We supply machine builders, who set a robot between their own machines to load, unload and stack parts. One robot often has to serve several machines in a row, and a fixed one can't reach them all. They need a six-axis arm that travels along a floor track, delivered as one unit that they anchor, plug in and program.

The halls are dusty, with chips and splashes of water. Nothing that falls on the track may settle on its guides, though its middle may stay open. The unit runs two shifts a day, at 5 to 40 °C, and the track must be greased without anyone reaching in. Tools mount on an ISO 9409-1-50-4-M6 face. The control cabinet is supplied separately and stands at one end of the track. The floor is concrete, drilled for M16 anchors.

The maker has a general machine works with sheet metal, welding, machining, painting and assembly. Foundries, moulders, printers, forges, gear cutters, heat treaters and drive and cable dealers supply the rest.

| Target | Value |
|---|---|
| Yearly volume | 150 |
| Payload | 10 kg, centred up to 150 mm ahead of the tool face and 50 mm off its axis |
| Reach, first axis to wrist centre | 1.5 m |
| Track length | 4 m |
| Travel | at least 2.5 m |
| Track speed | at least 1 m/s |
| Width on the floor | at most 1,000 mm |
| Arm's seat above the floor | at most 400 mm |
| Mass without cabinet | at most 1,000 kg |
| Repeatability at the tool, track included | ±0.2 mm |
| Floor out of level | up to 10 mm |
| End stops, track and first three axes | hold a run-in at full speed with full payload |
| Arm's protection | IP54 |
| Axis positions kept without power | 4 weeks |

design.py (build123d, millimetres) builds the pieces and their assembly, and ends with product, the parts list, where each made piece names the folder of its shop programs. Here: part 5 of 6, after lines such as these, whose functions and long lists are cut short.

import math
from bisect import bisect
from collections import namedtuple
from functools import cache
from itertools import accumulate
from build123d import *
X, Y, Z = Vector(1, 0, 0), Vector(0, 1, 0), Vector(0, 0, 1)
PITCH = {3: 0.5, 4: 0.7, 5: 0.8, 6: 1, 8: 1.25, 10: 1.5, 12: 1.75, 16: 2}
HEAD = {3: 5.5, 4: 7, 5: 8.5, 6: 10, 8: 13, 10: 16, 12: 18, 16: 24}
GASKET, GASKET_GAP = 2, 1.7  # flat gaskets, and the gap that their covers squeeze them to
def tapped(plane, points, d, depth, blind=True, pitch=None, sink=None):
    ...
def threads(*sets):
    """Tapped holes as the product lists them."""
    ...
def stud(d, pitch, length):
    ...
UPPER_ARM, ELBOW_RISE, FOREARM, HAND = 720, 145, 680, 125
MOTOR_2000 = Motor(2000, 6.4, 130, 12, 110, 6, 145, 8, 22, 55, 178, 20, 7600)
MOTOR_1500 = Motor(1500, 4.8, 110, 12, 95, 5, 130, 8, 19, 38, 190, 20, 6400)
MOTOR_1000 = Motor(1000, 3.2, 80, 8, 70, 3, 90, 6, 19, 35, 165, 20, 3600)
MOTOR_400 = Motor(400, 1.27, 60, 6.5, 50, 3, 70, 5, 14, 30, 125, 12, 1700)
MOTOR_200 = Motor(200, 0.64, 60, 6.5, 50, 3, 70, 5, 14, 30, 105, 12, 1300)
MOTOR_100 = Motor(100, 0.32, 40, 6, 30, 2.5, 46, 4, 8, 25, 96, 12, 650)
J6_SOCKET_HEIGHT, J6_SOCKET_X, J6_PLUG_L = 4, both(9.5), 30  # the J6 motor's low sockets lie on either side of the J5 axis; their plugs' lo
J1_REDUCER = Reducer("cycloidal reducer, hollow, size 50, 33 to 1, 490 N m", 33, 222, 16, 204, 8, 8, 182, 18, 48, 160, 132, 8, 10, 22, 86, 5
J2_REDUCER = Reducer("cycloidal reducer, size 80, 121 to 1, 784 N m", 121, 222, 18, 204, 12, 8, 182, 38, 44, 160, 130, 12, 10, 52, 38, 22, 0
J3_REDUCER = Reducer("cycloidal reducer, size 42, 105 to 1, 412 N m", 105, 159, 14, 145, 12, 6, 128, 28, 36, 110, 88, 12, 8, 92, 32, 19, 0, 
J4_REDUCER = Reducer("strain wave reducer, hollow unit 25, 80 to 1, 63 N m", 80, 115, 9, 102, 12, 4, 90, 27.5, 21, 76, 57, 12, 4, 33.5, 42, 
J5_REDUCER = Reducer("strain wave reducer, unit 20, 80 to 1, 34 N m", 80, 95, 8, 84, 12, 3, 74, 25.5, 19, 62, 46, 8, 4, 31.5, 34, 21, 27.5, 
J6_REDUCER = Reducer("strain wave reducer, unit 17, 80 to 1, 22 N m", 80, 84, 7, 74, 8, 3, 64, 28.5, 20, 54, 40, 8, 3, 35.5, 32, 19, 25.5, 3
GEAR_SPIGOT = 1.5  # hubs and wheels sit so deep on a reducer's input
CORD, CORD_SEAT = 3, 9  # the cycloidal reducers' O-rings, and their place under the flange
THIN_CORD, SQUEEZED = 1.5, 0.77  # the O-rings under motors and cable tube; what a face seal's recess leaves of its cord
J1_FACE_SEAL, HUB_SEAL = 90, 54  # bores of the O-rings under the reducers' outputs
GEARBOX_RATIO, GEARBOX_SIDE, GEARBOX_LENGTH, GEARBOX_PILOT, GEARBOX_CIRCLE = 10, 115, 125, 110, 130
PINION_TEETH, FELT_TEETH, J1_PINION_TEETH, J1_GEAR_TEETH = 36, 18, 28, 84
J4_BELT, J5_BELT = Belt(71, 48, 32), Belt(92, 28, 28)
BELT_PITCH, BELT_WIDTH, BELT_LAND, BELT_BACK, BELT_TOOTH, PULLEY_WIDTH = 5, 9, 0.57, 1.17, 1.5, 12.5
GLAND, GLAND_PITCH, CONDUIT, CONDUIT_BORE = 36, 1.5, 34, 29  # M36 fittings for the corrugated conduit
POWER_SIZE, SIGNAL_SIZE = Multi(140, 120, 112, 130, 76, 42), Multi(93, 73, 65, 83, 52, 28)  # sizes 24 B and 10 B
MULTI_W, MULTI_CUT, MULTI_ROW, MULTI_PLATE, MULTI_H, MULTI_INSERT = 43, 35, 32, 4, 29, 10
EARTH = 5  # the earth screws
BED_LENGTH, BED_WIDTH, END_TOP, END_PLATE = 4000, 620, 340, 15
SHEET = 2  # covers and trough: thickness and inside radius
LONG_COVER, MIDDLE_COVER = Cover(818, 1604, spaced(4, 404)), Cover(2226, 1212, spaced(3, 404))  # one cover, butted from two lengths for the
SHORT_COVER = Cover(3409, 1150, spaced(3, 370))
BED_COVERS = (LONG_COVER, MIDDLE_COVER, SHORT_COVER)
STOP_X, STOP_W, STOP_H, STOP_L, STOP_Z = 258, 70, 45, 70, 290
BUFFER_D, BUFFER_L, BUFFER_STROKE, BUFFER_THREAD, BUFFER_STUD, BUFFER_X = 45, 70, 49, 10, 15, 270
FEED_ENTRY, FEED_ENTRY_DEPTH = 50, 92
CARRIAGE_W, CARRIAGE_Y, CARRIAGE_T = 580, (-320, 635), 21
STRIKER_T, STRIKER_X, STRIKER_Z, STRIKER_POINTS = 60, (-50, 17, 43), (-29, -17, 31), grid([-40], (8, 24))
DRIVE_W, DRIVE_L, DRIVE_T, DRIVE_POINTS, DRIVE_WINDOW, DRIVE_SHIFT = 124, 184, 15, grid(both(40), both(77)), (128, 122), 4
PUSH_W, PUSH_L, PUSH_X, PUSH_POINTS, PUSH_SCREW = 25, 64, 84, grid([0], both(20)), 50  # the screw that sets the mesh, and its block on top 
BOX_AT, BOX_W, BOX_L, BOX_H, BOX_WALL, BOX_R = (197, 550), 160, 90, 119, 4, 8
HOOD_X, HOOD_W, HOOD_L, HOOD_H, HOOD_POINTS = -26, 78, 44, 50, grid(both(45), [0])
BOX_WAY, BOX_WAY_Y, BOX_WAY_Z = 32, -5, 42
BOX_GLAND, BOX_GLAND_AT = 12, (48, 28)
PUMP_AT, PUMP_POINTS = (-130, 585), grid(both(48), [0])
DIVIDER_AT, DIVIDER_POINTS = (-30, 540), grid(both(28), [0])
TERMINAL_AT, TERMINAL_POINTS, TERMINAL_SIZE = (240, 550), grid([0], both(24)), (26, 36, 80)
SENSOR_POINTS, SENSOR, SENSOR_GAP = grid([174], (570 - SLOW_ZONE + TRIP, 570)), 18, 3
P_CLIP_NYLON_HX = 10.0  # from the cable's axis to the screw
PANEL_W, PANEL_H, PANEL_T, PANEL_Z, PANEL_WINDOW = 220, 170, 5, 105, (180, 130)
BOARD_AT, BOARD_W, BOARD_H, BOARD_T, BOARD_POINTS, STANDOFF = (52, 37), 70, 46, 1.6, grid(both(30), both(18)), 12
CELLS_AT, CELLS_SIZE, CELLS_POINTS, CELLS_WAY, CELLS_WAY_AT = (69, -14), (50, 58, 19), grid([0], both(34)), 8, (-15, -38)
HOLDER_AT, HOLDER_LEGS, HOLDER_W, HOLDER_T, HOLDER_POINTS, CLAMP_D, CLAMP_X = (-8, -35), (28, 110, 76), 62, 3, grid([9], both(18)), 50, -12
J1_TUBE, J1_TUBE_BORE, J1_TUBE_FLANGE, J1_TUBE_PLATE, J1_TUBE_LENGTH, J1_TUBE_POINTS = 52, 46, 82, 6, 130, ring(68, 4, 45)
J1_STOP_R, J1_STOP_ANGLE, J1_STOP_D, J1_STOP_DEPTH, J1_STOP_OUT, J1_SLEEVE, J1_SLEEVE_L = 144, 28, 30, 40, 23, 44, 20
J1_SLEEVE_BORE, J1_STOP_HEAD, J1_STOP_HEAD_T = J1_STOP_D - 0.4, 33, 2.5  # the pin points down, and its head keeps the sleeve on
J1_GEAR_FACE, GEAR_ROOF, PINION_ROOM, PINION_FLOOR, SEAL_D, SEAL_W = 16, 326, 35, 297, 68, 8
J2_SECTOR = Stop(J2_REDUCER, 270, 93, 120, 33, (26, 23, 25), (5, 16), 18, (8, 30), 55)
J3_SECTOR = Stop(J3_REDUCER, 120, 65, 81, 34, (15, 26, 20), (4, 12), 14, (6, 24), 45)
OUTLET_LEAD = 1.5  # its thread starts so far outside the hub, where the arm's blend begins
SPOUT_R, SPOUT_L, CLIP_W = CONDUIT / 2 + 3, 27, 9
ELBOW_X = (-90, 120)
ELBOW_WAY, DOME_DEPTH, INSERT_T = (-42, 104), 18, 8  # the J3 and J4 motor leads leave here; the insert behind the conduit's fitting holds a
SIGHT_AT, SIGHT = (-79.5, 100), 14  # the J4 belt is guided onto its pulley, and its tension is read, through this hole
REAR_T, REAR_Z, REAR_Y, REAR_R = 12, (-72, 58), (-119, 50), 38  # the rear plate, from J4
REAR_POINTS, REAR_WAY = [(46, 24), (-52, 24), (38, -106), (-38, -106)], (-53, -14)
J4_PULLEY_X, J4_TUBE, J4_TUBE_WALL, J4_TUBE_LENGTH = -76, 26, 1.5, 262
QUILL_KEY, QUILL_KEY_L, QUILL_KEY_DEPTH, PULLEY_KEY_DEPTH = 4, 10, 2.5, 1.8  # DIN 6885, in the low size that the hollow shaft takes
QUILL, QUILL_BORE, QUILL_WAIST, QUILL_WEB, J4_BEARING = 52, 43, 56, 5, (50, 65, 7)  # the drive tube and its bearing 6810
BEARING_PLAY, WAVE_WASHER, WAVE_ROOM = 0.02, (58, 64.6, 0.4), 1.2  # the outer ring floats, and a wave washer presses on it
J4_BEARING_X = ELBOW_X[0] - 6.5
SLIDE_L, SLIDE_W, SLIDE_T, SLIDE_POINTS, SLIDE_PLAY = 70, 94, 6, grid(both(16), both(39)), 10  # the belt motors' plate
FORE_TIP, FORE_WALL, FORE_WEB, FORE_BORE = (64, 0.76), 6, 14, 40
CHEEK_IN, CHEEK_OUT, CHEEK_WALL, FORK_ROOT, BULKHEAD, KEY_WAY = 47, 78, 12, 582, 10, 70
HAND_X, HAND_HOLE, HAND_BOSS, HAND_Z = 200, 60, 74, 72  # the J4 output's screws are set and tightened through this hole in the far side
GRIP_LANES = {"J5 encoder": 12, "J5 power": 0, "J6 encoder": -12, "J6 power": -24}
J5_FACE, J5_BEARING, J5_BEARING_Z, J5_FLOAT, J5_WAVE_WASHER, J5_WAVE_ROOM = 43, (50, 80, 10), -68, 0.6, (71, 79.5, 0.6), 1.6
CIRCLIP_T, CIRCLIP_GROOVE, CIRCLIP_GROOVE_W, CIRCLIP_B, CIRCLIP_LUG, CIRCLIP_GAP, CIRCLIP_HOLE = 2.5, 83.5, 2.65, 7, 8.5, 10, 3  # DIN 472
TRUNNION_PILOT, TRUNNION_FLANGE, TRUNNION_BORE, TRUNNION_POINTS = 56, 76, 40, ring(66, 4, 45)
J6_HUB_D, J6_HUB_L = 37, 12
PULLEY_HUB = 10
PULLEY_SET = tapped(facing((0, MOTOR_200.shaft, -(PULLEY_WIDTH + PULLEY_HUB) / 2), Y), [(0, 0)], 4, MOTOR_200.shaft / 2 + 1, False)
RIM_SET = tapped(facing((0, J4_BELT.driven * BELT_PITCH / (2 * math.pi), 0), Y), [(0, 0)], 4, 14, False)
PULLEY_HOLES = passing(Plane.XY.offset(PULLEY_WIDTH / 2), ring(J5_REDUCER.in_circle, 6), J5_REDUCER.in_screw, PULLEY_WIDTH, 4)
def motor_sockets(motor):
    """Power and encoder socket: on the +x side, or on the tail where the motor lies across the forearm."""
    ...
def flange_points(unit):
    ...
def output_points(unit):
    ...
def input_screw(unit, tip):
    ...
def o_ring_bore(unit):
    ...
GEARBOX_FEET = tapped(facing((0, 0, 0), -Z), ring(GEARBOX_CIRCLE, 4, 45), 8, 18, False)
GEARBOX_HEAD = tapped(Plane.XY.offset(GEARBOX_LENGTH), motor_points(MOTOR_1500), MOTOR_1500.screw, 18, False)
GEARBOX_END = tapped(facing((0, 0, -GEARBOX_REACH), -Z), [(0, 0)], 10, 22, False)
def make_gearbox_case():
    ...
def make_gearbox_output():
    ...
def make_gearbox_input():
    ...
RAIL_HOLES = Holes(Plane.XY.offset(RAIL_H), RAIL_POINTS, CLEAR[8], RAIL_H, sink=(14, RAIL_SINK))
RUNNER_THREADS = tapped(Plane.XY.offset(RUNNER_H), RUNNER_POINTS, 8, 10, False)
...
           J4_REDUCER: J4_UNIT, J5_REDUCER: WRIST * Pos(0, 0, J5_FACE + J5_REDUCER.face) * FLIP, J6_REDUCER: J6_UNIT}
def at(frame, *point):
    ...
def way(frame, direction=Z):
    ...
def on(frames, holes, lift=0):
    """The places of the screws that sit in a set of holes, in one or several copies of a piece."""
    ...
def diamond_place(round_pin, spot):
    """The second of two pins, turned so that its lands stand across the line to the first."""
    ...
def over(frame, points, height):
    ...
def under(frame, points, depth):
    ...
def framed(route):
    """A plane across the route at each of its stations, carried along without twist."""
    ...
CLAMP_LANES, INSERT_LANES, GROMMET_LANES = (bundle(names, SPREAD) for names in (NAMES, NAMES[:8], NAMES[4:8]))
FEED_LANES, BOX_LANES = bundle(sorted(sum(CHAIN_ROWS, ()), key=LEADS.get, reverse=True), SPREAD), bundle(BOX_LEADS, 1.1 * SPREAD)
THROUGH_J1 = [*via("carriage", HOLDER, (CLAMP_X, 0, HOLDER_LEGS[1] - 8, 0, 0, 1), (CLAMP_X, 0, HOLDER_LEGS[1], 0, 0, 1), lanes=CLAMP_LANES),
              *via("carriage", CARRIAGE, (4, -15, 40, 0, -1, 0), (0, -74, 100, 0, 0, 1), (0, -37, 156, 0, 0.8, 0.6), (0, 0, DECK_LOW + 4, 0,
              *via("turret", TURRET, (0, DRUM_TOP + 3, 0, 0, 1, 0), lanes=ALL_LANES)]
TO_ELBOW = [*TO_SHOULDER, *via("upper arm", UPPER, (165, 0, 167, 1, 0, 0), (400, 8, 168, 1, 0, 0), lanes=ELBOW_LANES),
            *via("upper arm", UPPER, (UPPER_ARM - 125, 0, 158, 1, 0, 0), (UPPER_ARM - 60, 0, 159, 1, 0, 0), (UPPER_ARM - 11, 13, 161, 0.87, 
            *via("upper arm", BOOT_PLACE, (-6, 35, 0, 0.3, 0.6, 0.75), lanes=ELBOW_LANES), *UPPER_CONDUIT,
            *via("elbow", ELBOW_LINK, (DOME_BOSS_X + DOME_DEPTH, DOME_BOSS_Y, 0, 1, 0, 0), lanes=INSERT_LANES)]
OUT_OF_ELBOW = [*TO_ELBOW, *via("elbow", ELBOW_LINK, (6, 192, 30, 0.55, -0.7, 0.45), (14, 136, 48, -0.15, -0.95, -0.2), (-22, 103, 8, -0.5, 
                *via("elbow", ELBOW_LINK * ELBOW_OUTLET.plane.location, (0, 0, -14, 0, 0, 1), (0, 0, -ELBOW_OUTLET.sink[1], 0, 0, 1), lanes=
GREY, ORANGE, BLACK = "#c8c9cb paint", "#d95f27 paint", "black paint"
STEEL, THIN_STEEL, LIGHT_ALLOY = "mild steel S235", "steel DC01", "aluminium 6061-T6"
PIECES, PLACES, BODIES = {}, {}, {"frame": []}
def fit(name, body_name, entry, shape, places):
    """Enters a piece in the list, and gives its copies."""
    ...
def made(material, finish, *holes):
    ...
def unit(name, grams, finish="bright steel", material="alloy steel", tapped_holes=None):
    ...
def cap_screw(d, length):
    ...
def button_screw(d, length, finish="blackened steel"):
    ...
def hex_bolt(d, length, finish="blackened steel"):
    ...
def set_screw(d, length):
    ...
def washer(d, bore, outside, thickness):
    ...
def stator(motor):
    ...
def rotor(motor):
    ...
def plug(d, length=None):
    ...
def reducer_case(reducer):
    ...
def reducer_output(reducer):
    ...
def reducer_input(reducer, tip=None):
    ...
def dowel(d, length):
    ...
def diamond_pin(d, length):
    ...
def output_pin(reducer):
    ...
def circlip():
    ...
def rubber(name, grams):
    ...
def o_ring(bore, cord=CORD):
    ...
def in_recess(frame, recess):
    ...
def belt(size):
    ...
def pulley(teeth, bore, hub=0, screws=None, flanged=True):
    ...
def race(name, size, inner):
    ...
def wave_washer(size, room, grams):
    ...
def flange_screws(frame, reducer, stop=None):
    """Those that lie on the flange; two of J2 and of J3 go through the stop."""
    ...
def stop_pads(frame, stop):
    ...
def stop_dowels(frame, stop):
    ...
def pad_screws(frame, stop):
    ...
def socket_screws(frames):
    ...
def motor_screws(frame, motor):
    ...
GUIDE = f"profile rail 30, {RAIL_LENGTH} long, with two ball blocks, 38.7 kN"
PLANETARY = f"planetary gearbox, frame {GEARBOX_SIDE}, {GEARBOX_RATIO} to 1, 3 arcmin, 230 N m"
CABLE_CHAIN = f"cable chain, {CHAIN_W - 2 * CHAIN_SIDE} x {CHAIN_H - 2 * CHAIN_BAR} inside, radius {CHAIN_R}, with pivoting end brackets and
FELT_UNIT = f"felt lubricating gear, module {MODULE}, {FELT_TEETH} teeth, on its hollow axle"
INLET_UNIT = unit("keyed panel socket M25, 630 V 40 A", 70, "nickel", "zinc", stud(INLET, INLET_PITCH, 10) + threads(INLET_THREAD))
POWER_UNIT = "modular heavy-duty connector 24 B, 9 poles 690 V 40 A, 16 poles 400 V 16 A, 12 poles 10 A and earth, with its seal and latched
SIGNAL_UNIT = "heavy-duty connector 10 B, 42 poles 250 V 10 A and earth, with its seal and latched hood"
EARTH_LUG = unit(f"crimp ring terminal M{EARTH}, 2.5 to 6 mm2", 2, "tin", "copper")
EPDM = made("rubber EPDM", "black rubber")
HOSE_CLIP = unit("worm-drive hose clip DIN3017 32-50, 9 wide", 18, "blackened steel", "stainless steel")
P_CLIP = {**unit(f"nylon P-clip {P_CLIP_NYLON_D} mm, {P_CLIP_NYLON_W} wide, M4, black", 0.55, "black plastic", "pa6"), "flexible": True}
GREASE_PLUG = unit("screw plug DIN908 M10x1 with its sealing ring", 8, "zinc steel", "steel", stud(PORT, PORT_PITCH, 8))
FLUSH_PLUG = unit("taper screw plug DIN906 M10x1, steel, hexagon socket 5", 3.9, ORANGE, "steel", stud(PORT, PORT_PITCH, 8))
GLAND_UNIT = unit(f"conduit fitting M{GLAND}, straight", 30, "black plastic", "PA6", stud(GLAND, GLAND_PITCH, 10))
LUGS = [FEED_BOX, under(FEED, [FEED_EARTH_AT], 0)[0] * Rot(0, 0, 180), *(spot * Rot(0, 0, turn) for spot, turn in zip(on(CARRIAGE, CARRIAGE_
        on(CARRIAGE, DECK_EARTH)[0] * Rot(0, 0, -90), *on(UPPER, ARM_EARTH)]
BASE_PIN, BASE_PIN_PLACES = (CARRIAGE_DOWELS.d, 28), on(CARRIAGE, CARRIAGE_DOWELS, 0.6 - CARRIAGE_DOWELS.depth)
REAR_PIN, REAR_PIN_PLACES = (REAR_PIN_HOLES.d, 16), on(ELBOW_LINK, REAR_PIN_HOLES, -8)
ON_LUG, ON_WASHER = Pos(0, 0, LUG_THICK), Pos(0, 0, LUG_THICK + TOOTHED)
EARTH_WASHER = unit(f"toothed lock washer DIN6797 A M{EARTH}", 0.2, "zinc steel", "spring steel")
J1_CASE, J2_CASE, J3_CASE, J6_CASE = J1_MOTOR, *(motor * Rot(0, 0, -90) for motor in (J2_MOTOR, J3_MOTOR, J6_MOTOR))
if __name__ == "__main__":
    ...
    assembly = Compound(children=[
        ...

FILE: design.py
        *fit("Rail screw", "frame", *cap_screw(8, 25), on(RAILS, RAIL_HOLES)),  # Rail screw
        *fit("Rack", "frame", made("steel C45", "blackened steel"), make_rack(), RACKS),  # Rack
        *fit("Rack screw", "frame", *cap_screw(6, 30), on(RACKS, RACK_HOLES)),  # Rack screw
        *fit("Rack guard", "frame", made(THIN_STEEL, GREY), make_rack_guard(), GUARDS),  # Rack guard
        *fit("Guard screw", "frame", *button_screw(4, 8, "zinc steel"), on(GUARDS, GUARD_HOLES)),  # Guard screw
        *fit("Switch flag", "frame", made(THIN_STEEL, "zinc steel"), make_switch_flag(), FLAGS),  # Switch flag
        *fit("Flag screw", "frame", *cap_screw(6, 10), on(FLAGS, FLAG_HOLES)),  # Flag screw
        *fit("Near end plate", "frame", made(STEEL, GREY), make_near_end_plate(), NEAR_END),  # Near end plate
        *fit("Near end bolt", "frame", *hex_bolt(16, 35), on(NEAR_END, NEAR_BOLT_HOLES)),  # Near end bolt
        *fit("Far end plate", "frame", made(STEEL, GREY), make_far_end_plate(), FAR_END),  # Far end plate
        *fit("Far end bolt", "frame", *hex_bolt(12, 35), under(FAR_END, FAR_BOLT_HOLES.points, 0)),  # Far end bolt
        *fit("Stop block", "frame", made(STEEL, GREY), make_stop_block(), STOPS),  # Stop block
        *fit("Stop screw", "frame", *button_screw(8, 25), on(STOPS, STOP_BACK, END_PLATE)),  # Stop screw
        *fit("Buffer", "frame", unit(f"cellular polyurethane buffer {BUFFER_D} x {BUFFER_L} with stud M{BUFFER_THREAD}, stroke {BUFFER_STROKE}, 175 J", 110, "black rubber", "TPU", stud(BUFFER_THREAD, PITCH[BUFFER_THREAD], BUFFER_STUD)), make_buffer(), [spot for spot in on(STOPS, STOP_FRONT) if abs(spot.position.X) > STOP_X]),  # Buffer
        *fit("Splice plate", "frame", made(STEEL, "#5f5c5a paint"), make_splice_plate(), SPLICE_PLACE),  # Splice plate
        *fit("Splice screw", "frame", *button_screw(6, 16), on(SPLICE_PLACE, SPLICE_HOLES)),  # Splice screw
        *fit("Long cover", "frame", made(THIN_STEEL, GREY), make_long_cover(), COVERS[LONG_COVER.length]),  # Long cover
        *fit("Middle cover", "frame", made(THIN_STEEL, GREY), make_middle_cover(), COVERS[MIDDLE_COVER.length]),  # Middle cover
        *fit("Short cover", "frame", made(THIN_STEEL, GREY), make_short_cover(), COVERS[SHORT_COVER.length]),  # Short cover
        *fit("Joint strip", "frame", made(THIN_STEEL, GREY), make_joint_strip(), JOINT_STRIPS),  # Joint strip
        *fit("Cover screw", "frame", *button_screw(6, 10), [spot for c in BED_COVERS for spot in on(COVERS[c.length], cover_holes(c))]),  # Cover screw
        *fit("Feed entry", "frame", rubber(f"sealing cable entry {FEED_ENTRY} for {len(FEED_LANES)} leads", 12), make_entry(FEED_ENTRY, BOX_WALL, FEED_LANES), FEED_TOP),  # Feed entry
        *fit("Feed gasket", "frame", EPDM, make_feed_gasket(), FEED_RIM * IN_GAP),  # Feed gasket
        *fit("Feed plate", "frame", made(STEEL, GREY), make_feed_plate(), FEED),  # Feed plate
        *fit("Feed tie screw", "frame", *cap_screw(6, 150), on(FEED, FEED_HOLES)),  # Feed tie screw
        *fit("Feed socket", "frame", INLET_UNIT, make_inlet(), on(FEED, FEED_INLET_THREAD)),  # Feed socket
        *fit("Power socket", "frame", POWER_SOCKET := unit(POWER_UNIT, 340, "grey paint", "aluminium"), make_multipole_socket(POWER_SIZE), FEED_PLACES[0]),  # Power socket
        *fit("Signal socket", "frame", SIGNAL_SOCKET := unit(SIGNAL_UNIT, 180, "grey paint", "aluminium"), make_multipole_socket(SIGNAL_SIZE), FEED_PLACES[1]),  # Signal socket
        *fit("Feed screw", "frame", *cap_screw(4, 10), socket_screws(FEED_PLACES)),  # Feed screw
        *fit("Earth lug", "frame", EARTH_LUG, lug := make_earth_lug(), LUGS[:2]),  # Earth lug
        *fit("Earth washer", "frame", EARTH_WASHER, toothed := make_ring(5.3, 10, TOOTHED), [spot * ON_LUG for spot in LUGS[:2]]),  # Earth washer
        *fit("Earth screw", "frame", *cap_screw(EARTH, 8), [spot * ON_WASHER for spot in LUGS[:2]]),  # Earth screw
        *fit("Chain run", "frame", unit(CABLE_CHAIN, 4200, "black plastic", "PA6-GF30"), make_chain_run(), CHAIN),  # Chain run
        *fit("Chain bend", "chain bend", unit(CABLE_CHAIN, 480, "black plastic", "PA6-GF30"), make_chain_bend(), LOOP),  # Chain bend
        *fit("Fixed end screw", "frame", *button_screw(6, 12), on(CHAIN, CHAIN_HOLES[0])),  # Fixed end screw
        # carriage and track drive
        *fit("Ball block", "carriage", unit(GUIDE, 880, "grey steel", "bearing steel", threads(RUNNER_THREADS)), make_runner(), RUNNERS),  # Ball block
        *fit("Riser", "carriage", made(STEEL, GREY), make_riser(), RISERS),  # Riser
        *fit("Block screw", "carriage", *button_screw(8, 16), on(RISERS, RISER_HOLES)),  # Block screw
        *fit("Striker", "carriage", made(STEEL, "blackened steel"), make_striker(), STRIKERS),  # Striker
        *fit("Striker screw", "carriage", *cap_screw(6, 70), [spot for riser, end in OUTER_ENDS for spot in on(riser, RISER_ENDS[end], STRIKER_T)]),  # Striker screw

        *fit("Carriage plate", "carriage", made(STEEL, GREY, CARRIAGE_THREADS["sensors"]), make_carriage_plate(), CARRIAGE),  # Carriage plate
        *fit("Riser screw", "carriage", *cap_screw(10, 25), on(CARRIAGE, CARRIAGE_RISER_HOLES)),  # Riser screw
        *fit("Drive plate", "carriage", made(STEEL, "blackened steel"), make_drive_plate(), DRIVE),  # Drive plate
        *fit("Drive washer", "carriage", *washer(10, 10.5, 20, 2), over(GEARBOX, DRIVE_POINTS, CARRIAGE_T)),  # Drive washer
        *fit("Drive screw", "carriage", *cap_screw(10, 35), over(GEARBOX, DRIVE_POINTS, CARRIAGE_T + 2)),  # Drive screw
        *fit("Push block", "carriage", made(STEEL, "blackened steel"), make_push_block(), PUSH),  # Push block
        *fit("Push block screw", "carriage", *cap_screw(8, 40), on(PUSH, PUSH_HOLES)),  # Push block screw
        *fit("Push screw", "carriage", *hex_bolt(8, PUSH_SCREW), on(PUSH, PUSH_THREAD, PUSH_SCREW + GEARBOX_SIDE / 2 - PUSH_X - PUSH_W / 2)),  # Push screw
        *fit("Push nut", "carriage", {"bought": "ISO4032 M8", "finish": "blackened steel"}, make_nut(8, HEAD[8], 6.8), on(PUSH, PUSH_THREAD)),  # Push nut
        *fit("Gearbox case", "carriage", unit(PLANETARY, 5200, "aluminium", tapped_holes=threads(GEARBOX_FEET, GEARBOX_HEAD)), make_gearbox_case(), GEARBOX),  # Gearbox case
        *fit("Gearbox output", "pinion", unit(PLANETARY, 1800, tapped_holes=threads(GEARBOX_END)), make_gearbox_output(), GEARBOX),  # Gearbox output
        *fit("Gearbox input", "track rotor", unit(PLANETARY, 800), make_gearbox_input(), GEARBOX),  # Gearbox input
        *fit("Gearbox screw", "carriage", *cap_screw(8, 30), on(GEARBOX, GEARBOX_FEET, DRIVE_T)),  # Gearbox screw
        *fit("Track pinion", "pinion", made("alloy steel 42CrMo4", "bright steel"), make_track_pinion(), PINION),  # Track pinion
        *fit("Pinion washer", "pinion", made(STEEL, "blackened steel"), make_pinion_washer(), PINION * FLIP),  # Pinion washer
        *fit("Pinion screw", "pinion", *cap_screw(10, 25), under(PINION, [(0, 0)], WASHER_T)),  # Pinion screw
        *fit("Track motor", "carriage", *stator(MOTOR_1500), TRACK_MOTOR),  # Track motor
        *fit("Track rotor", "track rotor", *rotor(MOTOR_1500), TRACK_MOTOR),  # Track rotor
        *fit("Track motor screw", "carriage", *cap_screw(8, 25), motor_screws(TRACK_MOTOR, MOTOR_1500)),  # Track motor screw
        *fit("Track motor plug", "carriage", *plug(20), on(TRACK_MOTOR, motor_sockets(MOTOR_1500))),  # Track motor plug
        *fit("Felt axle", "carriage", unit(FELT_UNIT, 160, tapped_holes=[{"male": True, "d": 10, "pitch": 1.5, "from": [0, 0, 0], "to": [0, 0, CARRIAGE_T]}]), make_felt_axle(), FELT),  # Felt axle
        *fit("Felt gear", "felt gear", unit(FELT_UNIT, 12, "#d8d0b8 plastic", "felt"), make_felt_gear(), FELT),  # Felt gear
        *fit("Lubricator", "carriage", unit("grease pump 24 V 5 W with 240 cm3 cartridge and level switch", 900, "black plastic", "PA6"), make_footed(PUMP_POINTS, 6, 6, (72, 112)), PUMP),  # Lubricator
        *fit("Distributor", "carriage", unit("progressive grease distributor, five outlets", 280, "zinc steel"), make_footed(DIVIDER_POINTS, 6, 6, (42, 28, 28)), DIVIDER),  # Distributor
        *fit("Tube clip", "carriage", P_CLIP, make_p_clip_nylon_band(), [spot * Pos(-P_CLIP_NYLON_HX, 0) for spot in on(CARRIAGE, CARRIAGE_CLIP_THREADS)]),  # Tube clip
        *fit("Tube clip screw", "carriage", *button_screw(4, 8), on(CARRIAGE, CARRIAGE_CLIP_THREADS, P_CLIP_LEGS)),  # Tube clip screw
        *fit("Terminal block", "carriage", unit("terminal block, 30 poles at 3.5 mm in three tiers, 160 V 8 A", 60, "grey plastic", "PA6 V0"), make_footed(TERMINAL_POINTS, 6, 6, TERMINAL_SIZE), TERMINALS),  # Terminal block
        *fit("Fitting screw", "carriage", *cap_screw(6, 16), [spot for name in ("pump", "divider", "terminals") for spot in on(CARRIAGE, CARRIAGE_THREADS[name], 6)]),  # Fitting screw
        *fit("Overtravel switch", "carriage", unit("inductive proximity switch M18, 24 V, normally closed", 90, "nickel", "brass", stud(SENSOR, 1, 60)), make_sensor(), over(CARRIAGE, SENSOR_POINTS, 6)),  # Overtravel switch
        *fit("Switch nut", "carriage", unit("thin nut M18 x 1", 6, "nickel", "brass", threads(tapped(FROM_BELOW, [(0, 0)], SENSOR, 4, False, 1))), make_nut(SENSOR, 24, 4), over(CARRIAGE, SENSOR_POINTS, 0)),  # Switch nut
        *fit("Chain block", "carriage", made(LIGHT_ALLOY, GREY), make_chain_block(), STAND),  # Chain block
        *fit("Chain end", "carriage", unit(CABLE_CHAIN, 110, "black plastic", "PA6-GF30"), make_chain_end(), CHAIN_TIP),  # Chain end
        *fit("Moving end screw", "carriage", *button_screw(6, 50), on(CHAIN_TIP, CHAIN_HOLES[1])),  # Moving end screw
        *fit("Junction box", "carriage", made(STEEL, "#b4b1b8 paint"), make_junction_box(), BOX),  # Junction box
        *fit("Box gusset", "carriage", made(STEEL, "#b4b1b8 paint"), make_box_gusset(), BOX * place((-BOX_W / 2, BOX_R - BOX_L / 2, SHEET), Y, -X)),  # Box gusset
        *fit("Box gasket", "carriage", EPDM, make_box_gasket(), [seat * IN_GAP for seat in (BOX_SEAT, BOX_RIM)]),  # Box gasket
        *fit("Box grommet", "carriage", rubber(f"sealing cable entry {BOX_WAY} for {len(BOX_LANES)} leads", 6), make_entry(BOX_WAY, BOX_WALL, BOX_LANES), BOX_SIDE),  # Box grommet
        *fit("Box gland", "carriage", {"bought": f"GLAND M{BOX_GLAND}", "finish": "black plastic"}, make_cable_gland(), on(BOX, BOX_GLAND_THREAD)),  # Box gland
        *fit("Hatch gasket", "carriage", EPDM, make_hatch_gasket(), HATCH_SEAT * IN_GAP),  # Hatch gasket
        *fit("Box hatch", "carriage", made(THIN_STEEL, GREY), make_box_hatch(), BOX_HATCH),  # Box hatch
        *fit("Hatch screw", "carriage", *button_screw(4, 10, "zinc steel"), on(BOX_HATCH, HATCH_HOLES)),  # Hatch screw
        *fit("Box lid", "carriage", made(STEEL, BLACK), make_box_lid(), BOX_LID),  # Box lid
        *fit("Lid screw", "carriage", *cap_screw(6, 140), on(BOX_LID, LID_HOLES)),  # Lid screw
        *fit("Tool connector", "carriage", unit("heavy-duty connector, 10 poles, with its hood, 24 V 16 A", 260, "#3a3c3e paint", "aluminium"), make_footed(HOOD_POINTS, 4, 4, (HOOD_W, HOOD_L, HOOD_H)), HOOD),  # Tool connector
        *fit("Connector screw", "carriage", *cap_screw(4, 10), over(HOOD, HOOD_POINTS, 4)),  # Connector screw
        # base
        *fit("Base", "carriage", made("ductile iron", ORANGE), make_base(), CARRIAGE),  # Base
        *fit("Base dowel", "carriage", *dowel(*BASE_PIN), BASE_PIN_PLACES[0]),  # Base dowel
        *fit("Base diamond pin", "carriage", *diamond_pin(*BASE_PIN), diamond_place(*BASE_PIN_PLACES)),  # Base diamond pin
        *fit("Base washer", "carriage", *washer(16, 17, 30, 3), on(CARRIAGE, LUG_HOLES)),  # Base washer
        *fit("Base bolt", "carriage", *hex_bolt(16, 45), on(CARRIAGE, LUG_HOLES, 3)),  # Base bolt
        *fit("Eye bolt", "carriage", unit("eye bolt DIN580 M12", 180, "zinc steel", "steel", stud(12, 1.75, 20.5)), make_eye_bolt(), [spot * Rot(0, 0, turn) for spot, turn in zip(on(CARRIAGE, LUG_EYES)[1:], (45, 45, -45))]),  # Eye bolt
        *fit("Drain plug", "carriage", GREASE_PLUG, grease_plug := make_grease_plug(), on(CARRIAGE, DRAIN_PORT)),  # Drain plug
        *fit("Panel gasket", "carriage", EPDM, make_panel_gasket(), PANEL_SEAT * IN_GAP),  # Panel gasket
        *fit("Connector plate", "carriage", made(LIGHT_ALLOY, ORANGE), make_connector_plate(), PANEL),  # Connector plate
        *fit("Plate screw", "carriage", *cap_screw(5, 16), on(PANEL, PANEL_HOLES)),  # Plate screw
        *fit("Power socket", "carriage", POWER_SOCKET, make_multipole_socket(POWER_SIZE), PANEL_PLACES[0]),  # Power socket
        *fit("Signal socket", "carriage", SIGNAL_SOCKET, make_multipole_socket(SIGNAL_SIZE), PANEL_PLACES[1]),  # Signal socket
        *fit("Socket screw", "carriage", *cap_screw(4, 8), socket_screws(PANEL_PLACES)),  # Socket screw
        *fit("Power plug", "carriage", unit(POWER_UNIT, 460, "grey paint", "aluminium"), make_multipole_hood(POWER_SIZE), PANEL_PLACES[0] * Pos(0, 0, MULTI_H)),  # Power plug
        *fit("Signal plug", "carriage", unit(SIGNAL_UNIT, 220, "grey paint", "aluminium"), make_multipole_hood(SIGNAL_SIZE), PANEL_PLACES[1] * Pos(0, 0, MULTI_H)),  # Signal plug
        *fit("Earth lug", "carriage", EARTH_LUG, lug, LUGS[2:5]),  # Earth lug
        *fit("Earth washer", "carriage", EARTH_WASHER, toothed, [spot * ON_LUG for spot in LUGS[2:5]]),  # Earth washer
        *fit("Earth screw", "carriage", *cap_screw(EARTH, 8), [spot * ON_WASHER for spot in LUGS[2:5]]),  # Earth screw
        *fit("Standoff", "carriage", {"bought": f"STANDOFF M3x{STANDOFF}"}, make_ring(3, 4.2, STANDOFF), [spot * FLIP for spot in on(PANEL, PANEL_STANDOFFS)]),  # Standoff
        *fit("Battery board", "carriage", made("FR4", "green plastic"), make_battery_board(), BOARD),  # Battery board
        *fit("Board screw", "carriage", *cap_screw(3, 8), on(BOARD, BOARD_HOLES)),  # Board screw
        *fit("Battery pack", "carriage", unit("battery holder with three lithium cells AA in parallel, each behind its diode, 3.6 V, not rechargeable", 85, "black plastic", "ABS"), make_footed(CELLS_POINTS, 3, 3, CELLS_SIZE), CELLS),  # Battery pack
        *fit("Battery screw", "carriage", *cap_screw(3, 8), over(CELLS, CELLS_POINTS, 3)),  # Battery screw
        *fit("Battery grommet", "carriage", rubber(f"sealing cable entry {CELLS_WAY} for one lead", 1), make_entry(CELLS_WAY, PANEL_T, {"cells": (0, 0)}), CELLS_ENTRY),  # Battery grommet
        *fit("Battery gasket", "carriage", EPDM, make_battery_gasket(), CELLS * IN_GAP),  # Battery gasket
        *fit("Battery lid", "carriage", made("PA12", "#2a2c2e plastic"), make_battery_lid(), CELLS * ON_GASKET),  # Battery lid
        *fit("Battery lid screw", "carriage", *cap_screw(4, 10), on(CELLS * ON_GASKET, CELLS_LID_HOLES)),  # Battery lid screw
        # J1
        *fit("J1 output", "carriage", *reducer_output(J1_REDUCER), OUTPUTS[J1_REDUCER]),  # J1 output
        *fit("J1 pin", "carriage", *output_pin(J1_REDUCER)),  # J1 pin
        *fit("J1 output screw", "carriage", *cap_screw(10, 35), on(CARRIAGE, DECK_HOLES)),  # J1 output screw
        *fit("J1 output O-ring", "carriage", *o_ring(J1_FACE_SEAL), in_recess(CARRIAGE, DECK_SEALS[0])),  # J1 output O-ring
        *fit("J1 tube O-ring", "carriage", *o_ring(J1_TUBE, THIN_CORD), in_recess(CARRIAGE, DECK_SEALS[1])),  # J1 tube O-ring
        *fit("J1 cable tube", "carriage", made("steel C45", "bright steel"), make_j1_cable_tube(), J1_TUBE_PLACE),  # J1 cable tube
        *fit("J1 tube screw", "carriage", *cap_screw(5, 12), on(J1_TUBE_PLACE, J1_TUBE_HOLES)),  # J1 tube screw
        *fit("Harness bracket", "carriage", made(THIN_STEEL, "zinc steel"), make_harness_bracket(), HOLDER),  # Harness bracket
        *fit("Bracket screw", "carriage", *cap_screw(4, 10), on(PANEL, PANEL_HOLDER)),  # Bracket screw
        *fit("Harness clamp", "carriage", rubber(f"cable entry {CLAMP_D} with strain relief for {len(CLAMP_LANES)} leads", 20), make_entry(CLAMP_D, 8, CLAMP_LANES), framed(THROUGH_J1)[1].location),  # Harness clamp
        *fit("Turret", "turret", made("ductile iron", ORANGE), make_turret(), TURRET),  # Turret
        *fit("J1 stop pin", "turret", made("alloy steel 42CrMo4", "blackened steel"), make_j1_stop_pin(), STOP_PIN),  # J1 stop pin
        *fit("J1 stop screw", "turret", *cap_screw(6, 65), on(STOP_PIN, STOP_PIN_HOLE)),  # J1 stop screw
        *fit("J1 stop sleeve", "turret", unit(f"polyurethane bush {J1_SLEEVE_BORE} x {J1_SLEEVE} x {J1_SLEEVE_L}, 90 Shore A", 22, "black rubber", "TPU"), make_ring(J1_SLEEVE_BORE, J1_SLEEVE, J1_SLEEVE_L), STOP_PIN * Pos(0, 0, STOP_PIN_SHANK - J1_SLEEVE_L)),  # J1 stop sleeve
        *fit("J1 case", "turret", *reducer_case(J1_REDUCER), J1_UNIT),  # J1 case
        *fit("J1 O-ring", "turret", *o_ring(o_ring_bore(J1_REDUCER)), J1_UNIT * Pos(0, 0, -CORD_SEAT)),  # J1 O-ring
        *fit("J1 case screw", "turret", *cap_screw(8, 30), flange_screws(J1_UNIT, J1_REDUCER)),  # J1 case screw
        *fit("J1 seal", "turret", unit(f"rotary shaft seal {J1_TUBE} x {SEAL_D} x {SEAL_W}", 12, "black rubber", "rubber NBR"), make_ring(2 * J1_TUBE_R, SEAL_D + 0.1, SEAL_W), TURRET * J1_AXIS.offset(GEAR_ROOF).location),  # J1 seal
        *fit("J1 input", "centre gear", *reducer_input(J1_REDUCER), J1_UNIT),  # J1 input
        *fit("Centre gear", "centre gear", made("alloy steel 42CrMo4", "bright steel"), make_centre_gear(), CENTRE_GEAR),  # Centre gear
        *fit("Centre gear screw", "centre gear", *cap_screw(5, 20), on(CENTRE_GEAR, GEAR_HOLES)),  # Centre gear screw
        *fit("J1 motor", "turret", *stator(MOTOR_1500), J1_CASE),  # J1 motor
        *fit("J1 rotor", "J1 rotor", *rotor(MOTOR_1500), J1_MOTOR * Rot(0, 0, -180 / J1_PINION_TEETH)),  # J1 rotor
        *fit("J1 pinion", "J1 rotor", made("alloy steel 42CrMo4", "bright steel"), make_j1_pinion(), J1_PINION_PLACE),  # J1 pinion
        *fit("J1 pinion washer", "J1 rotor", unit("large washer 6.4 x 25 x 2", 7, "zinc steel", "steel"), make_ring(6.4, 25, 2), J1_PINION_PLACE * FLIP),  # J1 pinion washer
        *fit("J1 pinion screw", "J1 rotor", *button_screw(6, 16), under(J1_PINION_PLACE, [(0, 0)], 2)),  # J1 pinion screw
        *fit("J1 motor O-ring", "turret", *o_ring(MOTOR_1500.pilot, THIN_CORD), in_recess(TURRET, J1_MOTOR_SEAL)),  # J1 motor O-ring
        *fit("J1 motor screw", "turret", *cap_screw(8, 20), motor_screws(J1_MOTOR, MOTOR_1500)),  # J1 motor screw
        *fit("J1 motor plug", "turret", *plug(20), on(J1_CASE, motor_sockets(MOTOR_1500))),  # J1 motor plug
        *fit("Turret grease plug", "turret", GREASE_PLUG, grease_plug, on(TURRET, J1_PORT)),  # Turret grease plug
        *fit("Barrel grease plug", "turret", FLUSH_PLUG, flush_plug := make_flush_plug(), on(TURRET, J2_PORT[0], -1)),  # Barrel grease plug
        *fit("Turret fitting", "turret", GLAND_UNIT, gland := make_gland(), on(TURRET, DUCT_THREAD)),  # Turret fitting
        # J2
        *fit("J2 case", "turret", *reducer_case(J2_REDUCER), J2_UNIT),  # J2 case
        *fit("J2 O-ring", "turret", *o_ring(o_ring_bore(J2_REDUCER)), J2_UNIT * Pos(0, 0, -CORD_SEAT)),  # J2 O-ring
        *fit("J2 case screw", "turret", *cap_screw(8, 35), flange_screws(J2_UNIT, J2_REDUCER, J2_SECTOR)),  # J2 case screw
        *fit("J2 stop", "turret", made(STEEL, "blackened steel"), make_j2_stop(), J2_STOP),  # J2 stop
        *fit("J2 stop screw", "turret", *cap_screw(8, J2_SECTOR.screw), on(J2_STOP, sector_holes(J2_SECTOR))),  # J2 stop screw
        *fit("J2 stop dowel", "turret", *stop_dowels(J2_STOP, J2_SECTOR)),  # J2 stop dowel
        *fit("Stop pad", "turret", STOP_PAD := made("TPU", "black rubber"), make_stop_pad(), stop_pads(J2_STOP, J2_SECTOR)),  # Stop pad
        *fit("J2 pad screw", "turret", *pad_screws(J2_STOP, J2_SECTOR)),  # J2 pad screw
        *fit("J2 input", "J2 rotor", *reducer_input(J2_REDUCER, J2_TIP), J2_UNIT),  # J2 input
        *fit("J2 input screw", "J2 rotor", *cap_screw(6, 25), on(J2_UNIT, input_screw(J2_REDUCER, J2_TIP))),  # J2 input screw
        *fit("J2 motor", "turret", *stator(MOTOR_2000), J2_CASE),  # J2 motor
        *fit("J2 rotor", "J2 rotor", *rotor(MOTOR_2000), J2_MOTOR),  # J2 rotor
        *fit("J2 motor O-ring", "turret", *o_ring(MOTOR_2000.pilot, THIN_CORD), in_recess(TURRET, J2_MOTOR_SEAL)),  # J2 motor O-ring
        *fit("J2 motor screw", "turret", *cap_screw(8, 20), motor_screws(J2_MOTOR, MOTOR_2000)),  # J2 motor screw
        *fit("J2 motor plug", "turret", *plug(20), on(J2_CASE, motor_sockets(MOTOR_2000))),  # J2 motor plug
        *fit("Barrel cover", "turret", made("aluminium 5052-H32", ORANGE), make_barrel_cover(), BACK),  # Barrel cover
        *fit("Barrel cover screw", "turret", *button_screw(4, 12), on(BACK, BACK_HOLES)),  # Barrel cover screw
        *fit("Barrel gasket", "turret", EPDM, make_barrel_gasket(), BACK_RIM * IN_GAP),  # Barrel gasket
        *fit("J2 output", "upper arm", *reducer_output(J2_REDUCER), OUTPUTS[J2_REDUCER]),  # J2 output
        *fit("J2 pin", "upper arm", *output_pin(J2_REDUCER)),  # J2 pin
        *fit("Upper arm", "upper arm", made("aluminium A356", ORANGE), make_upper_arm(), UPPER),  # Upper arm
        *fit("Arm plug", "upper arm", *set_screw(8, 8), [spot * Pos(0, 0, -depth) for spot, depth in zip(on(UPPER, ARM_THREADS), (2, 2, 5, 5))]),  # Arm plug
        *fit("Hub drain plug", "upper arm", FLUSH_PLUG, flush_plug, [spot for hub in HUBS for spot in on(UPPER, hub.port, -OUTLET_LEAD - 1)]),  # Hub drain plug
        *fit("Hub O-ring", "upper arm", *o_ring(HUB_SEAL), [in_recess(UPPER, hub.seal) for hub in HUBS]),  # Hub O-ring
        *fit("J2 output washer", "upper arm", *washer(10, 10.5, 20, 2), on(UPPER, HUBS[0].holes)),  # J2 output washer
        *fit("J2 output screw", "upper arm", *cap_screw(10, 35), on(UPPER, HUBS[0].holes, 2)),  # J2 output screw
        *fit("Earth lug", "upper arm", EARTH_LUG, lug, LUGS[5]),  # Earth lug
        *fit("Earth washer", "upper arm", EARTH_WASHER, toothed, LUGS[5] * ON_LUG),  # Earth washer
        *fit("Earth screw", "upper arm", *cap_screw(EARTH, 8), LUGS[5] * ON_WASHER),  # Earth screw
        *fit("Shoulder cover", "upper arm", made("aluminium 5052-H32", "#542524 paint"), make_shoulder_cover(), DROP),  # Shoulder cover
        *fit("Shoulder cover screw", "upper arm", *button_screw(4, 12), on(DROP, DROP_HOLES)),  # Shoulder cover screw
        *fit("Shoulder gasket", "upper arm", EPDM, make_shoulder_gasket(), ARM_SEATS[0] * IN_GAP),  # Shoulder gasket
        *fit("Shoulder boot", "upper arm", made("PA12", "#2a2022 plastic"), make_shoulder_boot(), RAMP),  # Shoulder boot
        *fit("Shoulder boot screw", "upper arm", *cap_screw(4, 8), on(RAMP, RAMP_HOLES)),  # Shoulder boot screw

        *fit("Arm gasket", "upper arm", EPDM, make_arm_gasket(), ARM_SEATS[2] * IN_GAP),  # Arm gasket
        *fit("Arm cover", "upper arm", made("aluminium 5052-H32", ORANGE), make_arm_cover(), STRIP),  # Arm cover
        *fit("Arm cover screw", "upper arm", *button_screw(4, 12, ORANGE), on(STRIP, STRIP_HOLES)),  # Arm cover screw
        # J3
        *fit("J3 output", "upper arm", *reducer_output(J3_REDUCER), OUTPUTS[J3_REDUCER]),  # J3 output
        *fit("J3 pin", "upper arm", *output_pin(J3_REDUCER)),  # J3 pin
        *fit("J3 output washer", "upper arm", *washer(8, 8.4, 16, 1.6), on(UPPER, HUBS[1].holes)),  # J3 output washer
        *fit("J3 output screw", "upper arm", *cap_screw(8, 30), on(UPPER, HUBS[1].holes, 1.6)),  # J3 output screw
        *fit("Cap gasket", "upper arm", EPDM, make_cap_gasket(), ARM_SEATS[1] * IN_GAP),  # Cap gasket
        *fit("Elbow cap", "upper arm", made("aluminium 5052-H32", ORANGE), make_elbow_cap(), CAP_PLACE),  # Elbow cap
        *fit("Elbow cap screw", "upper arm", *button_screw(4, 12, ORANGE), on(CAP_PLACE, CAP_SCREW_HOLES)),  # Elbow cap screw
        *fit("Conduit boot", "upper arm", made("PA12", "#2a2022 plastic"), make_conduit_boot(), BOOT_PLACE),  # Conduit boot
        *fit("Boot screw", "upper arm", *cap_screw(4, 10), on(BOOT_PLACE, BOOT_HOLES)),  # Boot screw
        *fit("Conduit clip", "upper arm", HOSE_CLIP, make_hose_clip(), [boot * mouth.offset(SPOUT_L - CLIP_W).location for boot, mouth in ((BOOT_PLACE, BOOT_MOUTH), (RAMP, RAMP_MOUTH))]),  # Conduit clip
        *fit("Elbow", "elbow", made("aluminium A356", ORANGE), make_elbow(), ELBOW_LINK),  # Elbow
        *fit("J3 case", "elbow", *reducer_case(J3_REDUCER), J3_UNIT),  # J3 case
        *fit("J3 O-ring", "elbow", *o_ring(o_ring_bore(J3_REDUCER)), J3_UNIT * Pos(0, 0, -CORD_SEAT)),  # J3 O-ring
        *fit("J3 case screw", "elbow", *cap_screw(6, 25), flange_screws(J3_UNIT, J3_REDUCER, J3_SECTOR)),  # J3 case screw
        *fit("J3 stop", "elbow", made(STEEL, "blackened steel"), make_j3_stop(), J3_STOP),  # J3 stop
        *fit("J3 stop screw", "elbow", *cap_screw(6, J3_SECTOR.screw), on(J3_STOP, sector_holes(J3_SECTOR))),  # J3 stop screw
        *fit("J3 stop dowel", "elbow", *stop_dowels(J3_STOP, J3_SECTOR)),  # J3 stop dowel
        *fit("Elbow stop pad", "elbow", STOP_PAD, make_elbow_stop_pad(), stop_pads(J3_STOP, J3_SECTOR)),  # Elbow stop pad
        *fit("J3 pad screw", "elbow", *pad_screws(J3_STOP, J3_SECTOR)),  # J3 pad screw
        *fit("J3 input", "J3 rotor", *reducer_input(J3_REDUCER, J3_TIP), J3_UNIT),  # J3 input
        *fit("J3 input screw", "J3 rotor", *cap_screw(6, 25), on(J3_UNIT, input_screw(J3_REDUCER, J3_TIP))),  # J3 input screw
        *fit("J3 motor", "elbow", *stator(MOTOR_1000), J3_CASE),  # J3 motor
        *fit("J3 rotor", "J3 rotor", *rotor(MOTOR_1000), J3_MOTOR),  # J3 rotor
        *fit("J3 motor O-ring", "elbow", *o_ring(MOTOR_1000.pilot, THIN_CORD), in_recess(ELBOW_LINK, J3_MOTOR_SEAL)),  # J3 motor O-ring
        *fit("J3 motor screw", "elbow", *cap_screw(6, 16), motor_screws(J3_MOTOR, MOTOR_1000)),  # J3 motor screw
        *fit("J3 motor plug", "elbow", *plug(20), on(J3_CASE, motor_sockets(MOTOR_1000))),  # J3 motor plug
        *fit("Elbow grease plug", "elbow", FLUSH_PLUG, flush_plug, on(ELBOW_LINK, J3_PORT[0], -1)),  # Elbow grease plug
        *fit("Elbow fitting", "elbow", GLAND_UNIT, gland, on(ELBOW_LINK, DOME_THREAD)),  # Elbow fitting
        *fit("Elbow insert", "elbow", rubber(f"sealing insert {GLAND} with strain relief for {len(INSERT_LANES)} leads", 6), make_entry(GLAND, INSERT_T, INSERT_LANES, 0), framed(TO_ELBOW)[-1].location),  # Elbow insert
        *fit("Grommet", "elbow", rubber(f"sealing cable entry {ELBOW_OUTLET.d} for {len(GROMMET_LANES)} leads", 4), make_entry(ELBOW_OUTLET.d, 4, GROMMET_LANES), framed(OUT_OF_ELBOW)[-1].location),  # Grommet
        *fit("Sight plug", "elbow", rubber(f"rubber blanking plug {SIGHT}", 2), make_entry(SIGHT, 8), on(ELBOW_LINK, ELBOW_SIGHT)),  # Sight plug
        # J4
        *fit("J4 case", "elbow", *reducer_case(J4_REDUCER), J4_UNIT),  # J4 case
        *fit("J4 case screw", "elbow", *cap_screw(4, 20), flange_screws(J4_UNIT, J4_REDUCER)),  # J4 case screw
        *fit("J4 input", "drive tube", *reducer_input(J4_REDUCER), J4_INPUT),  # J4 input
        *fit("Drive tube", "drive tube", made("aluminium 7075-T6", "aluminium"), make_drive_tube(), QUILL_PLACE),  # Drive tube
        *fit("Drive tube screw", "drive tube", *cap_screw(3, 10), on(QUILL_PLACE, QUILL_HOLES)),  # Drive tube screw
        *fit("Tube guard", "elbow", made("PA12", "#2a2c2e plastic"), make_tube_guard(), SLEEVE_PLACE),  # Tube guard
        *fit("Tube guard screw", "elbow", *cap_screw(3, 8), on(SLEEVE_PLACE, SLEEVE_HOLES)),  # Tube guard screw
        *fit("J4 driven pulley", "drive tube", *pulley(J4_BELT.driven, QUILL, screws=RIM_SET), J4_PULLEYS[0]),  # J4 driven pulley
        *fit("J4 key", "drive tube", unit(f"parallel key DIN6885 A {QUILL_KEY} x {QUILL_KEY} x {QUILL_KEY_L}, steel C45", 1.15, material="steel C45"), make_key(QUILL_KEY, QUILL_KEY_L), on(QUILL_PLACE, QUILL_KEYWAY, -QUILL_KEY_DEPTH)),  # J4 key
        *fit("J4 rim screw", "drive tube", *set_screw(4, 6), [J4_PULLEYS[0] * place((0, QUILL / 2 - QUILL_KEY_DEPTH + QUILL_KEY + 6, 0), Y)]),  # J4 rim screw
        *fit("J4 inner ring", "drive tube", *race("6810", J4_BEARING, True), J4_RACE := ELBOW_LINK * place((J4_BEARING_X, ELBOW_RISE, 0), X)),  # J4 inner ring
        *fit("J4 outer ring", "elbow", *race("6810", J4_BEARING, False), J4_RACE),  # J4 outer ring
        *fit("Wave washer", "elbow", *wave_washer(WAVE_WASHER, WAVE_ROOM, 2), J4_RACE * Pos(0, 0, -WAVE_ROOM - 0.1)),  # Wave washer
        *fit("J4 belt", "elbow", *belt(J4_BELT), J4_BELT_PLACE),  # J4 belt
        *fit("Rear plate", "elbow", made(LIGHT_ALLOY, ORANGE), make_rear_plate(), REAR),  # Rear plate
        *fit("Rear plate screw", "elbow", *cap_screw(5, 16), on(REAR, REAR_HOLES)),  # Rear plate screw
        *fit("Rear plate pin", "elbow", *dowel(*REAR_PIN), REAR_PIN_PLACES[0]),  # Rear plate pin
        *fit("Rear diamond pin", "elbow", *diamond_pin(*REAR_PIN), diamond_place(*REAR_PIN_PLACES)),  # Rear diamond pin
        *fit("Lead tube", "elbow", made(LIGHT_ALLOY, "aluminium"), make_lead_tube(), REAR * Pos(*REAR_WAY, REAR_T) * FLIP),  # Lead tube
        *fit("J4 cable tube", "elbow", made(LIGHT_ALLOY, "aluminium"), make_j4_cable_tube(), J4_TUBE_END * FLIP),  # J4 cable tube
        *fit("End bush", "elbow", unit(f"push-on end bush for tube {J4_TUBE}, with a rounded mouth", 3, "black plastic", "PA6"), make_end_bush(), J4_TUBE_END),  # End bush
        *fit("Rear cap", "elbow", made("PA12", "#2a2c2e plastic"), make_rear_cap(), REAR * REAR_TOP.location),  # Rear cap
        *fit("Rear cap screw", "elbow", *cap_screw(4, 16), on(REAR * REAR_TOP.location, REAR_CAP_HOLES)),  # Rear cap screw
        *fit("Motor slide", "elbow", SLIDE := made(STEEL, "zinc steel"), slide := make_motor_slide(), J4_SLIDE),  # Motor slide
        *fit("J4 slide screw", "elbow", *cap_screw(5, 16), over(J4_SLIDE, SLIDE_POINTS, SLIDE_T)),  # J4 slide screw
        *fit("J4 motor", "elbow", *stator(MOTOR_400), J4_MOTOR),  # J4 motor
        *fit("J4 rotor", "J4 rotor", *rotor(MOTOR_400), J4_PULLEYS[1] * Pos(0, 0, ELBOW_X[0] - REAR_T - SLIDE_T - J4_PULLEY_X + PULLEY_WIDTH / 2)),  # J4 rotor
        *fit("J4 motor pulley", "J4 rotor", *pulley(J4_BELT.driver, MOTOR_400.shaft, PULLEY_HUB, flanged=False), J4_PULLEYS[1]),  # J4 motor pulley
        *fit("J4 set screw", "J4 rotor", *set_screw(4, 6), on(J4_PULLEYS[1], PULLEY_SET, 5.99 - MOTOR_400.shaft / 2)),  # J4 set screw
        *fit("J4 motor screw", "elbow", *cap_screw(5, 12), motor_screws(J4_MOTOR, MOTOR_400)),  # J4 motor screw
        *fit("J4 motor plug", "elbow", *plug(12), on(J4_MOTOR, motor_sockets(MOTOR_400))),  # J4 motor plug
        *fit("J4 output", "forearm", *reducer_output(J4_REDUCER), OUTPUTS[J4_REDUCER]),  # J4 output
        *fit("J4 pin", "forearm", *output_pin(J4_REDUCER)),  # J4 pin
        *fit("Forearm", "forearm", made("aluminium A356", ORANGE), make_forearm(), FORE_LINK),  # Forearm
        *fit("Tube bush", "forearm", made("acetal (POM)", "white plastic"), make_tube_bush(), J4_UNIT * Pos(0, 0, J4_REDUCER.face)),  # Tube bush
        *fit("J4 output screw", "forearm", *cap_screw(4, 20), over(J4_UNIT, output_points(J4_REDUCER), J4_REDUCER.face + FORE_WEB)),  # J4 output screw
        *fit("Bulkhead plug", "forearm", rubber(f"rubber blanking plug {KEY_WAY}", 30), make_entry(KEY_WAY, 6), FORE_LINK * place((FORK_ROOT, 0, 0), X)),  # Bulkhead plug
        *fit("Hand hole plug", "forearm", rubber(f"rubber blanking plug {HAND_HOLE}", 24), make_entry(HAND_HOLE, 6), FORE_LINK * HAND_END.location),  # Hand hole plug
        # J5
        *fit("J5 case", "forearm", *reducer_case(J5_REDUCER), J5_UNIT),  # J5 case
        *fit("J5 case screw", "forearm", *cap_screw(3, 14), under(J5_UNIT, flange_points(J5_REDUCER), 0)),  # J5 case screw
        *fit("J5 input", "J5 input", *reducer_input(J5_REDUCER), J5_PULLEYS[0] * Pos(0, 0, GEAR_SPIGOT - PULLEY_WIDTH / 2 - J5_REDUCER.end) * FLIP),  # J5 input
        *fit("J5 driven pulley", "J5 input", *pulley(J5_BELT.driven, 16, screws=PULLEY_HOLES), J5_PULLEYS[0]),  # J5 driven pulley
        *fit("J5 pulley screw", "J5 input", *cap_screw(3, 12), on(J5_PULLEYS[0], PULLEY_HOLES)),  # J5 pulley screw
        *fit("J5 belt", "forearm", *belt(J5_BELT), J5_BELT_PLACE),  # J5 belt
        *fit("Motor slide", "forearm", SLIDE, slide, J5_MOTOR),  # Motor slide
        *fit("J5 slide screw", "forearm", *cap_screw(5, 16), over(J5_MOTOR, SLIDE_POINTS, SLIDE_T)),  # J5 slide screw
        *fit("J5 motor", "forearm", *stator(MOTOR_200), J5_MOTOR),  # J5 motor
        *fit("J5 rotor", "J5 rotor", *rotor(MOTOR_200), J5_PULLEYS[1] * Pos(0, 0, CHEEK_OUT - J5_BELT_Z)),  # J5 rotor
        *fit("J5 motor pulley", "J5 rotor", *pulley(J5_BELT.driver, MOTOR_200.shaft, PULLEY_HUB), J5_PULLEYS[1]),  # J5 motor pulley
        *fit("J5 set screw", "J5 rotor", *set_screw(4, 6), on(J5_PULLEYS[1], PULLEY_SET, 5.99 - MOTOR_200.shaft / 2)),  # J5 set screw
        *fit("J5 motor screw", "forearm", *cap_screw(5, 12), motor_screws(J5_MOTOR, MOTOR_200)),  # J5 motor screw
        *fit("J5 motor plug", "forearm", *plug(12), on(J5_MOTOR, motor_sockets(MOTOR_200))),  # J5 motor plug
        *fit("J5 outer ring", "forearm", *race("16010", J5_BEARING, False), J5_RACE := FORE_LINK * Pos(FOREARM, 0, J5_BEARING_Z)),  # J5 outer ring
        *fit("J5 wave washer", "forearm", *wave_washer(J5_WAVE_WASHER, J5_WAVE_ROOM, 5), J5_RACE * Pos(0, 0, -J5_WAVE_ROOM - 0.1)),  # J5 wave washer
        *fit("J5 circlip", "forearm", *circlip(), J5_RACE * Pos(0, 0, -J5_WAVE_ROOM - CIRCLIP_T)),  # J5 circlip
        *fit("Lead clamp", "forearm", unit(f"split cable clamp with strain relief for {len(GRIP_LANES)} leads", 12, "black plastic", "PA6"), make_lead_clamp(), GRIP),  # Lead clamp
        *fit("Lead clamp screw", "forearm", *cap_screw(4, 12), on(GRIP, GRIP_HOLES)),  # Lead clamp screw
        *fit("Forearm gasket", "forearm", EPDM, make_forearm_gasket(), [cover * Pos(0, 0, CHEEK_OUT - GASKET_GAP) * IN_GAP for cover in SIDE_COVERS]),  # Forearm gasket
        *fit("Forearm cover", "forearm", made("ABS", ORANGE), make_forearm_cover(), SIDE_COVERS),  # Forearm cover
        *fit("Forearm cover screw", "forearm", *cap_screw(4, 16), on(SIDE_COVERS, SIDE_HOLES)),  # Forearm cover screw
        *fit("J5 output", "wrist", *reducer_output(J5_REDUCER), OUTPUTS[J5_REDUCER]),  # J5 output
        *fit("J5 pin", "wrist", *output_pin(J5_REDUCER)),  # J5 pin
        *fit("Wrist", "wrist", made("aluminium A356", ORANGE), make_wrist(), WRIST),  # Wrist
        *fit("J5 output screw", "wrist", *cap_screw(4, 16), under(WRIST, WRIST_HOLES.points, WRIST_WEB - J5_FACE)),  # J5 output screw
        *fit("Trunnion", "wrist", made("steel C45", "bright steel"), make_trunnion(), TRUNNION),  # Trunnion
        *fit("Trunnion screw", "wrist", *cap_screw(4, 12), on(TRUNNION, TRUNNION_HOLES)),  # Trunnion screw
        *fit("J5 inner ring", "wrist", *race("16010", J5_BEARING, True), J5_RACE),  # J5 inner ring
        # J6
        *fit("J6 motor", "wrist", *stator(MOTOR_100), J6_CASE),  # J6 motor
        *fit("J6 rotor", "J6 rotor", *rotor(MOTOR_100), J6_MOTOR * Rot(0, 0, 90)),  # J6 rotor
        *fit("J6 motor screw", "wrist", *cap_screw(4, 12), on(WRIST, J6_MOTOR_HOLES)),  # J6 motor screw
        *fit("J6 motor plug", "wrist", *plug(12, J6_PLUG_L), on(J6_CASE, motor_sockets(MOTOR_100))),  # J6 motor plug
        *fit("Trunnion insert", "wrist", rubber(f"split cable insert {TRUNNION_BORE} with strain relief for {len(J6_LANES)} leads", 10), make_entry(TRUNNION_BORE, INSERT_T, J6_LANES, 0), J6_INSERT),  # Trunnion insert
        *fit("Tail cap", "wrist", made("PA12", ORANGE), make_tail_cap(), TAIL),  # Tail cap
        *fit("Tail screw", "wrist", *cap_screw(3, 10), on(TAIL, TAIL_HOLES)),  # Tail screw
        *fit("J6 case", "wrist", *reducer_case(J6_REDUCER), J6_UNIT),  # J6 case
        *fit("J6 input", "J6 rotor", *reducer_input(J6_REDUCER), J6_INPUT),  # J6 input
        *fit("J6 hub", "J6 rotor", made("steel C45", "bright steel"), make_j6_hub(), J6_HUB),  # J6 hub
        *fit("J6 hub screw", "J6 rotor", *cap_screw(3, 12), on(J6_HUB, J6_HUB_HOLES)),  # J6 hub screw
        *fit("J6 set screw", "J6 rotor", *set_screw(3, 8), on(J6_HUB, J6_HUB_SET, 7.99 - (J6_HUB_D - MOTOR_100.shaft) / 2)),  # J6 set screw
        *fit("Wrist plug", "wrist", *set_screw(6, 8), on(WRIST, J6_PORT, -3)),  # Wrist plug
        *fit("Nose cap", "wrist", made(LIGHT_ALLOY, ORANGE), make_nose_cap(), NOSE),  # Nose cap
        *fit("Nose screw", "wrist", *cap_screw(3, 20), on(NOSE, NOSE_HOLES)),  # Nose screw
        *fit("J6 output", "flange", *reducer_output(J6_REDUCER), OUTPUTS[J6_REDUCER]),  # J6 output
        *fit("J6 pin", "flange", *output_pin(J6_REDUCER)),  # J6 pin
        *fit("Tool flange", "flange", made("steel C45", "#a8482a paint"), make_tool_flange(), FLANGE),  # Tool flange
        *fit("Flange screw", "flange", *cap_screw(3, 12), on(FLANGE, FLANGE_HOLES)),  # Flange screw
    ])

    def copies(name):
        """All copies of a piece, or the one that is named."""
        return [f"{name}-{k + 1}" for k in range(len(PLACES[name]))] if name in PLACES else [name]

    def spot(copy):
        name, _, number = copy.rpartition("-")
        return PLACES[name][int(number) - 1]

    def put(names, direction, travel):
        return [{"put": [copy for name in names.split(", ") for copy in copies(name)], "from": direction, "travel": travel}]

    def along(name, direction, travel):
        """Each copy comes from that direction of its own."""
        steps = {}
        for copy in copies(name):
            steps.setdefault(tuple(round(v, 5) + 0.0 for v in way(spot(copy), direction)), []).append(copy)
        return [{"put": names, "from": list(key), "travel": travel} for key, names in steps.items()]

    def screwed(*names, travel=50):
        return [step for name in names for step in along(name, Z, travel)]

    def singly(name, direction, travel):
        return [step for copy in copies(name) for step in along(copy, direction, travel)]

    def first(names):
        return [{"put": [copy for name in names.split(", ") for copy in copies(name)]}]

    def aside(name, steps, direction, travel):
        return [{"group": name, "steps": steps}, {"put": ["@" + name], "from": direction, "travel": travel}]

    def laid(name, how):
        return [{"put": copies(name), "in_place": how}]

    def beside_arm(name):
        return [{"put": [copy], "path": [[0, 0, 50], [math.copysign(300, spot(copy).position.X), 0, 0]]} for copy in copies(name)]

    def under_joint(name):
        """Each strip is let down beside the open end of its middle cover, slid in under it, and raised against it."""
        return [{"put": [copy], "path": [[0, 0, -5], [0, math.copysign(30, spot(copy).position.Y - MIDDLE_COVER.middle), 0], [0, 0, 155]]} for copy in copies(name)]

    def by_hand_hole(name):
        """Each screw is carried in through the hand hole, and then out to its place on the circle."""
        ways = [(copy, way(spot(copy)) * 50, at(FORE_LINK, HAND_X, 0, 0) - spot(copy).position) for copy in copies(name)]
        return [{"put": [copy], "path": [back, to - back * (to.dot(back) / back.dot(back)), way(FORE_LINK, -Z) * 100]} for copy, back, to in ways]

    def stop_sector(joint, pads):
        padded = [*first(f"{joint} stop"), *screwed(pads, f"{joint} pad screw", travel=30)]
        return [*screwed(f"{joint} stop dowel"), *aside(f"{joint} stop", padded, way(TURRET), 30), *screwed(f"{joint} stop screw", travel=60)]

    def earthed(k):
        return f"Earth lug-{k}", f"Earth washer-{k}", f"Earth screw-{k}"

    def trio(joint):
        return f"{joint} case, {joint} output, {joint} input"

    def belt_motor(joint, slide_copy, frame):
        return [*first(slide_copy), *put(f"{joint} motor, {joint} rotor", way(frame, -Z), 40), *screwed(f"{joint} motor screw"),
                *put(f"{joint} motor pulley", way(frame), 30), *screwed(f"{joint} set screw")]

    # The screws of drives, guides and reducers are set with medium thread locker; the O-rings are held in their recesses by grease.
    # The two belts are endless, and are looped over their pulleys. The J4 motor's pulley has no flanges: it enters its belt 4 mm short of its place, and the slide is then drawn back.
    # Each lead comes with its motor's plug at one end and crimped contacts at the other. It is drawn in from the motor before the covers close, and clicks into its socket's module.
    # To change the J4 belt, the wrist's four leads are unplugged and unclamped, and drawn back one by one: a plug of 14.5 mm passes the cable tube beside the other three leads.
    # The two long grease tubes lie in their clips when the carriage is lowered onto its risers.
    # The two conduit boots, the rear and tail caps, the rear plate, the J4 motor's slide and flange, and the base's foot are bedded in sealant.
    # The joint strips are glued under the middle covers' open ends before the other covers go on. The carriage is run along the rails by hand before the bed's covers go on.
    side = way(TURRET)  # along the pitch axes, toward the upper arm
    bed = [*first("Far beam"), *put("Cross member", X, 20), *aside("near beam", [*first("Near beam"), *put("Feed box", -X, 20)], X, 150), *singly("Rail seat", Z, 20), *singly("Rack seat", Z, 60),
           *put("Beam cap-1, Beam cap-3", -Y, 20), *put("Beam cap-2, Beam cap-4", Y, 20), *put("End block", Y, 20), *put("Foot bracket", -Z, 20), *along("Gusset", X, 90), *singly("Trough", -X, 110)]
    feed = [*first("Feed plate"), *screwed("Feed socket", "Power socket-1", "Signal socket-1", "Feed screw", *earthed(2), travel=35)]
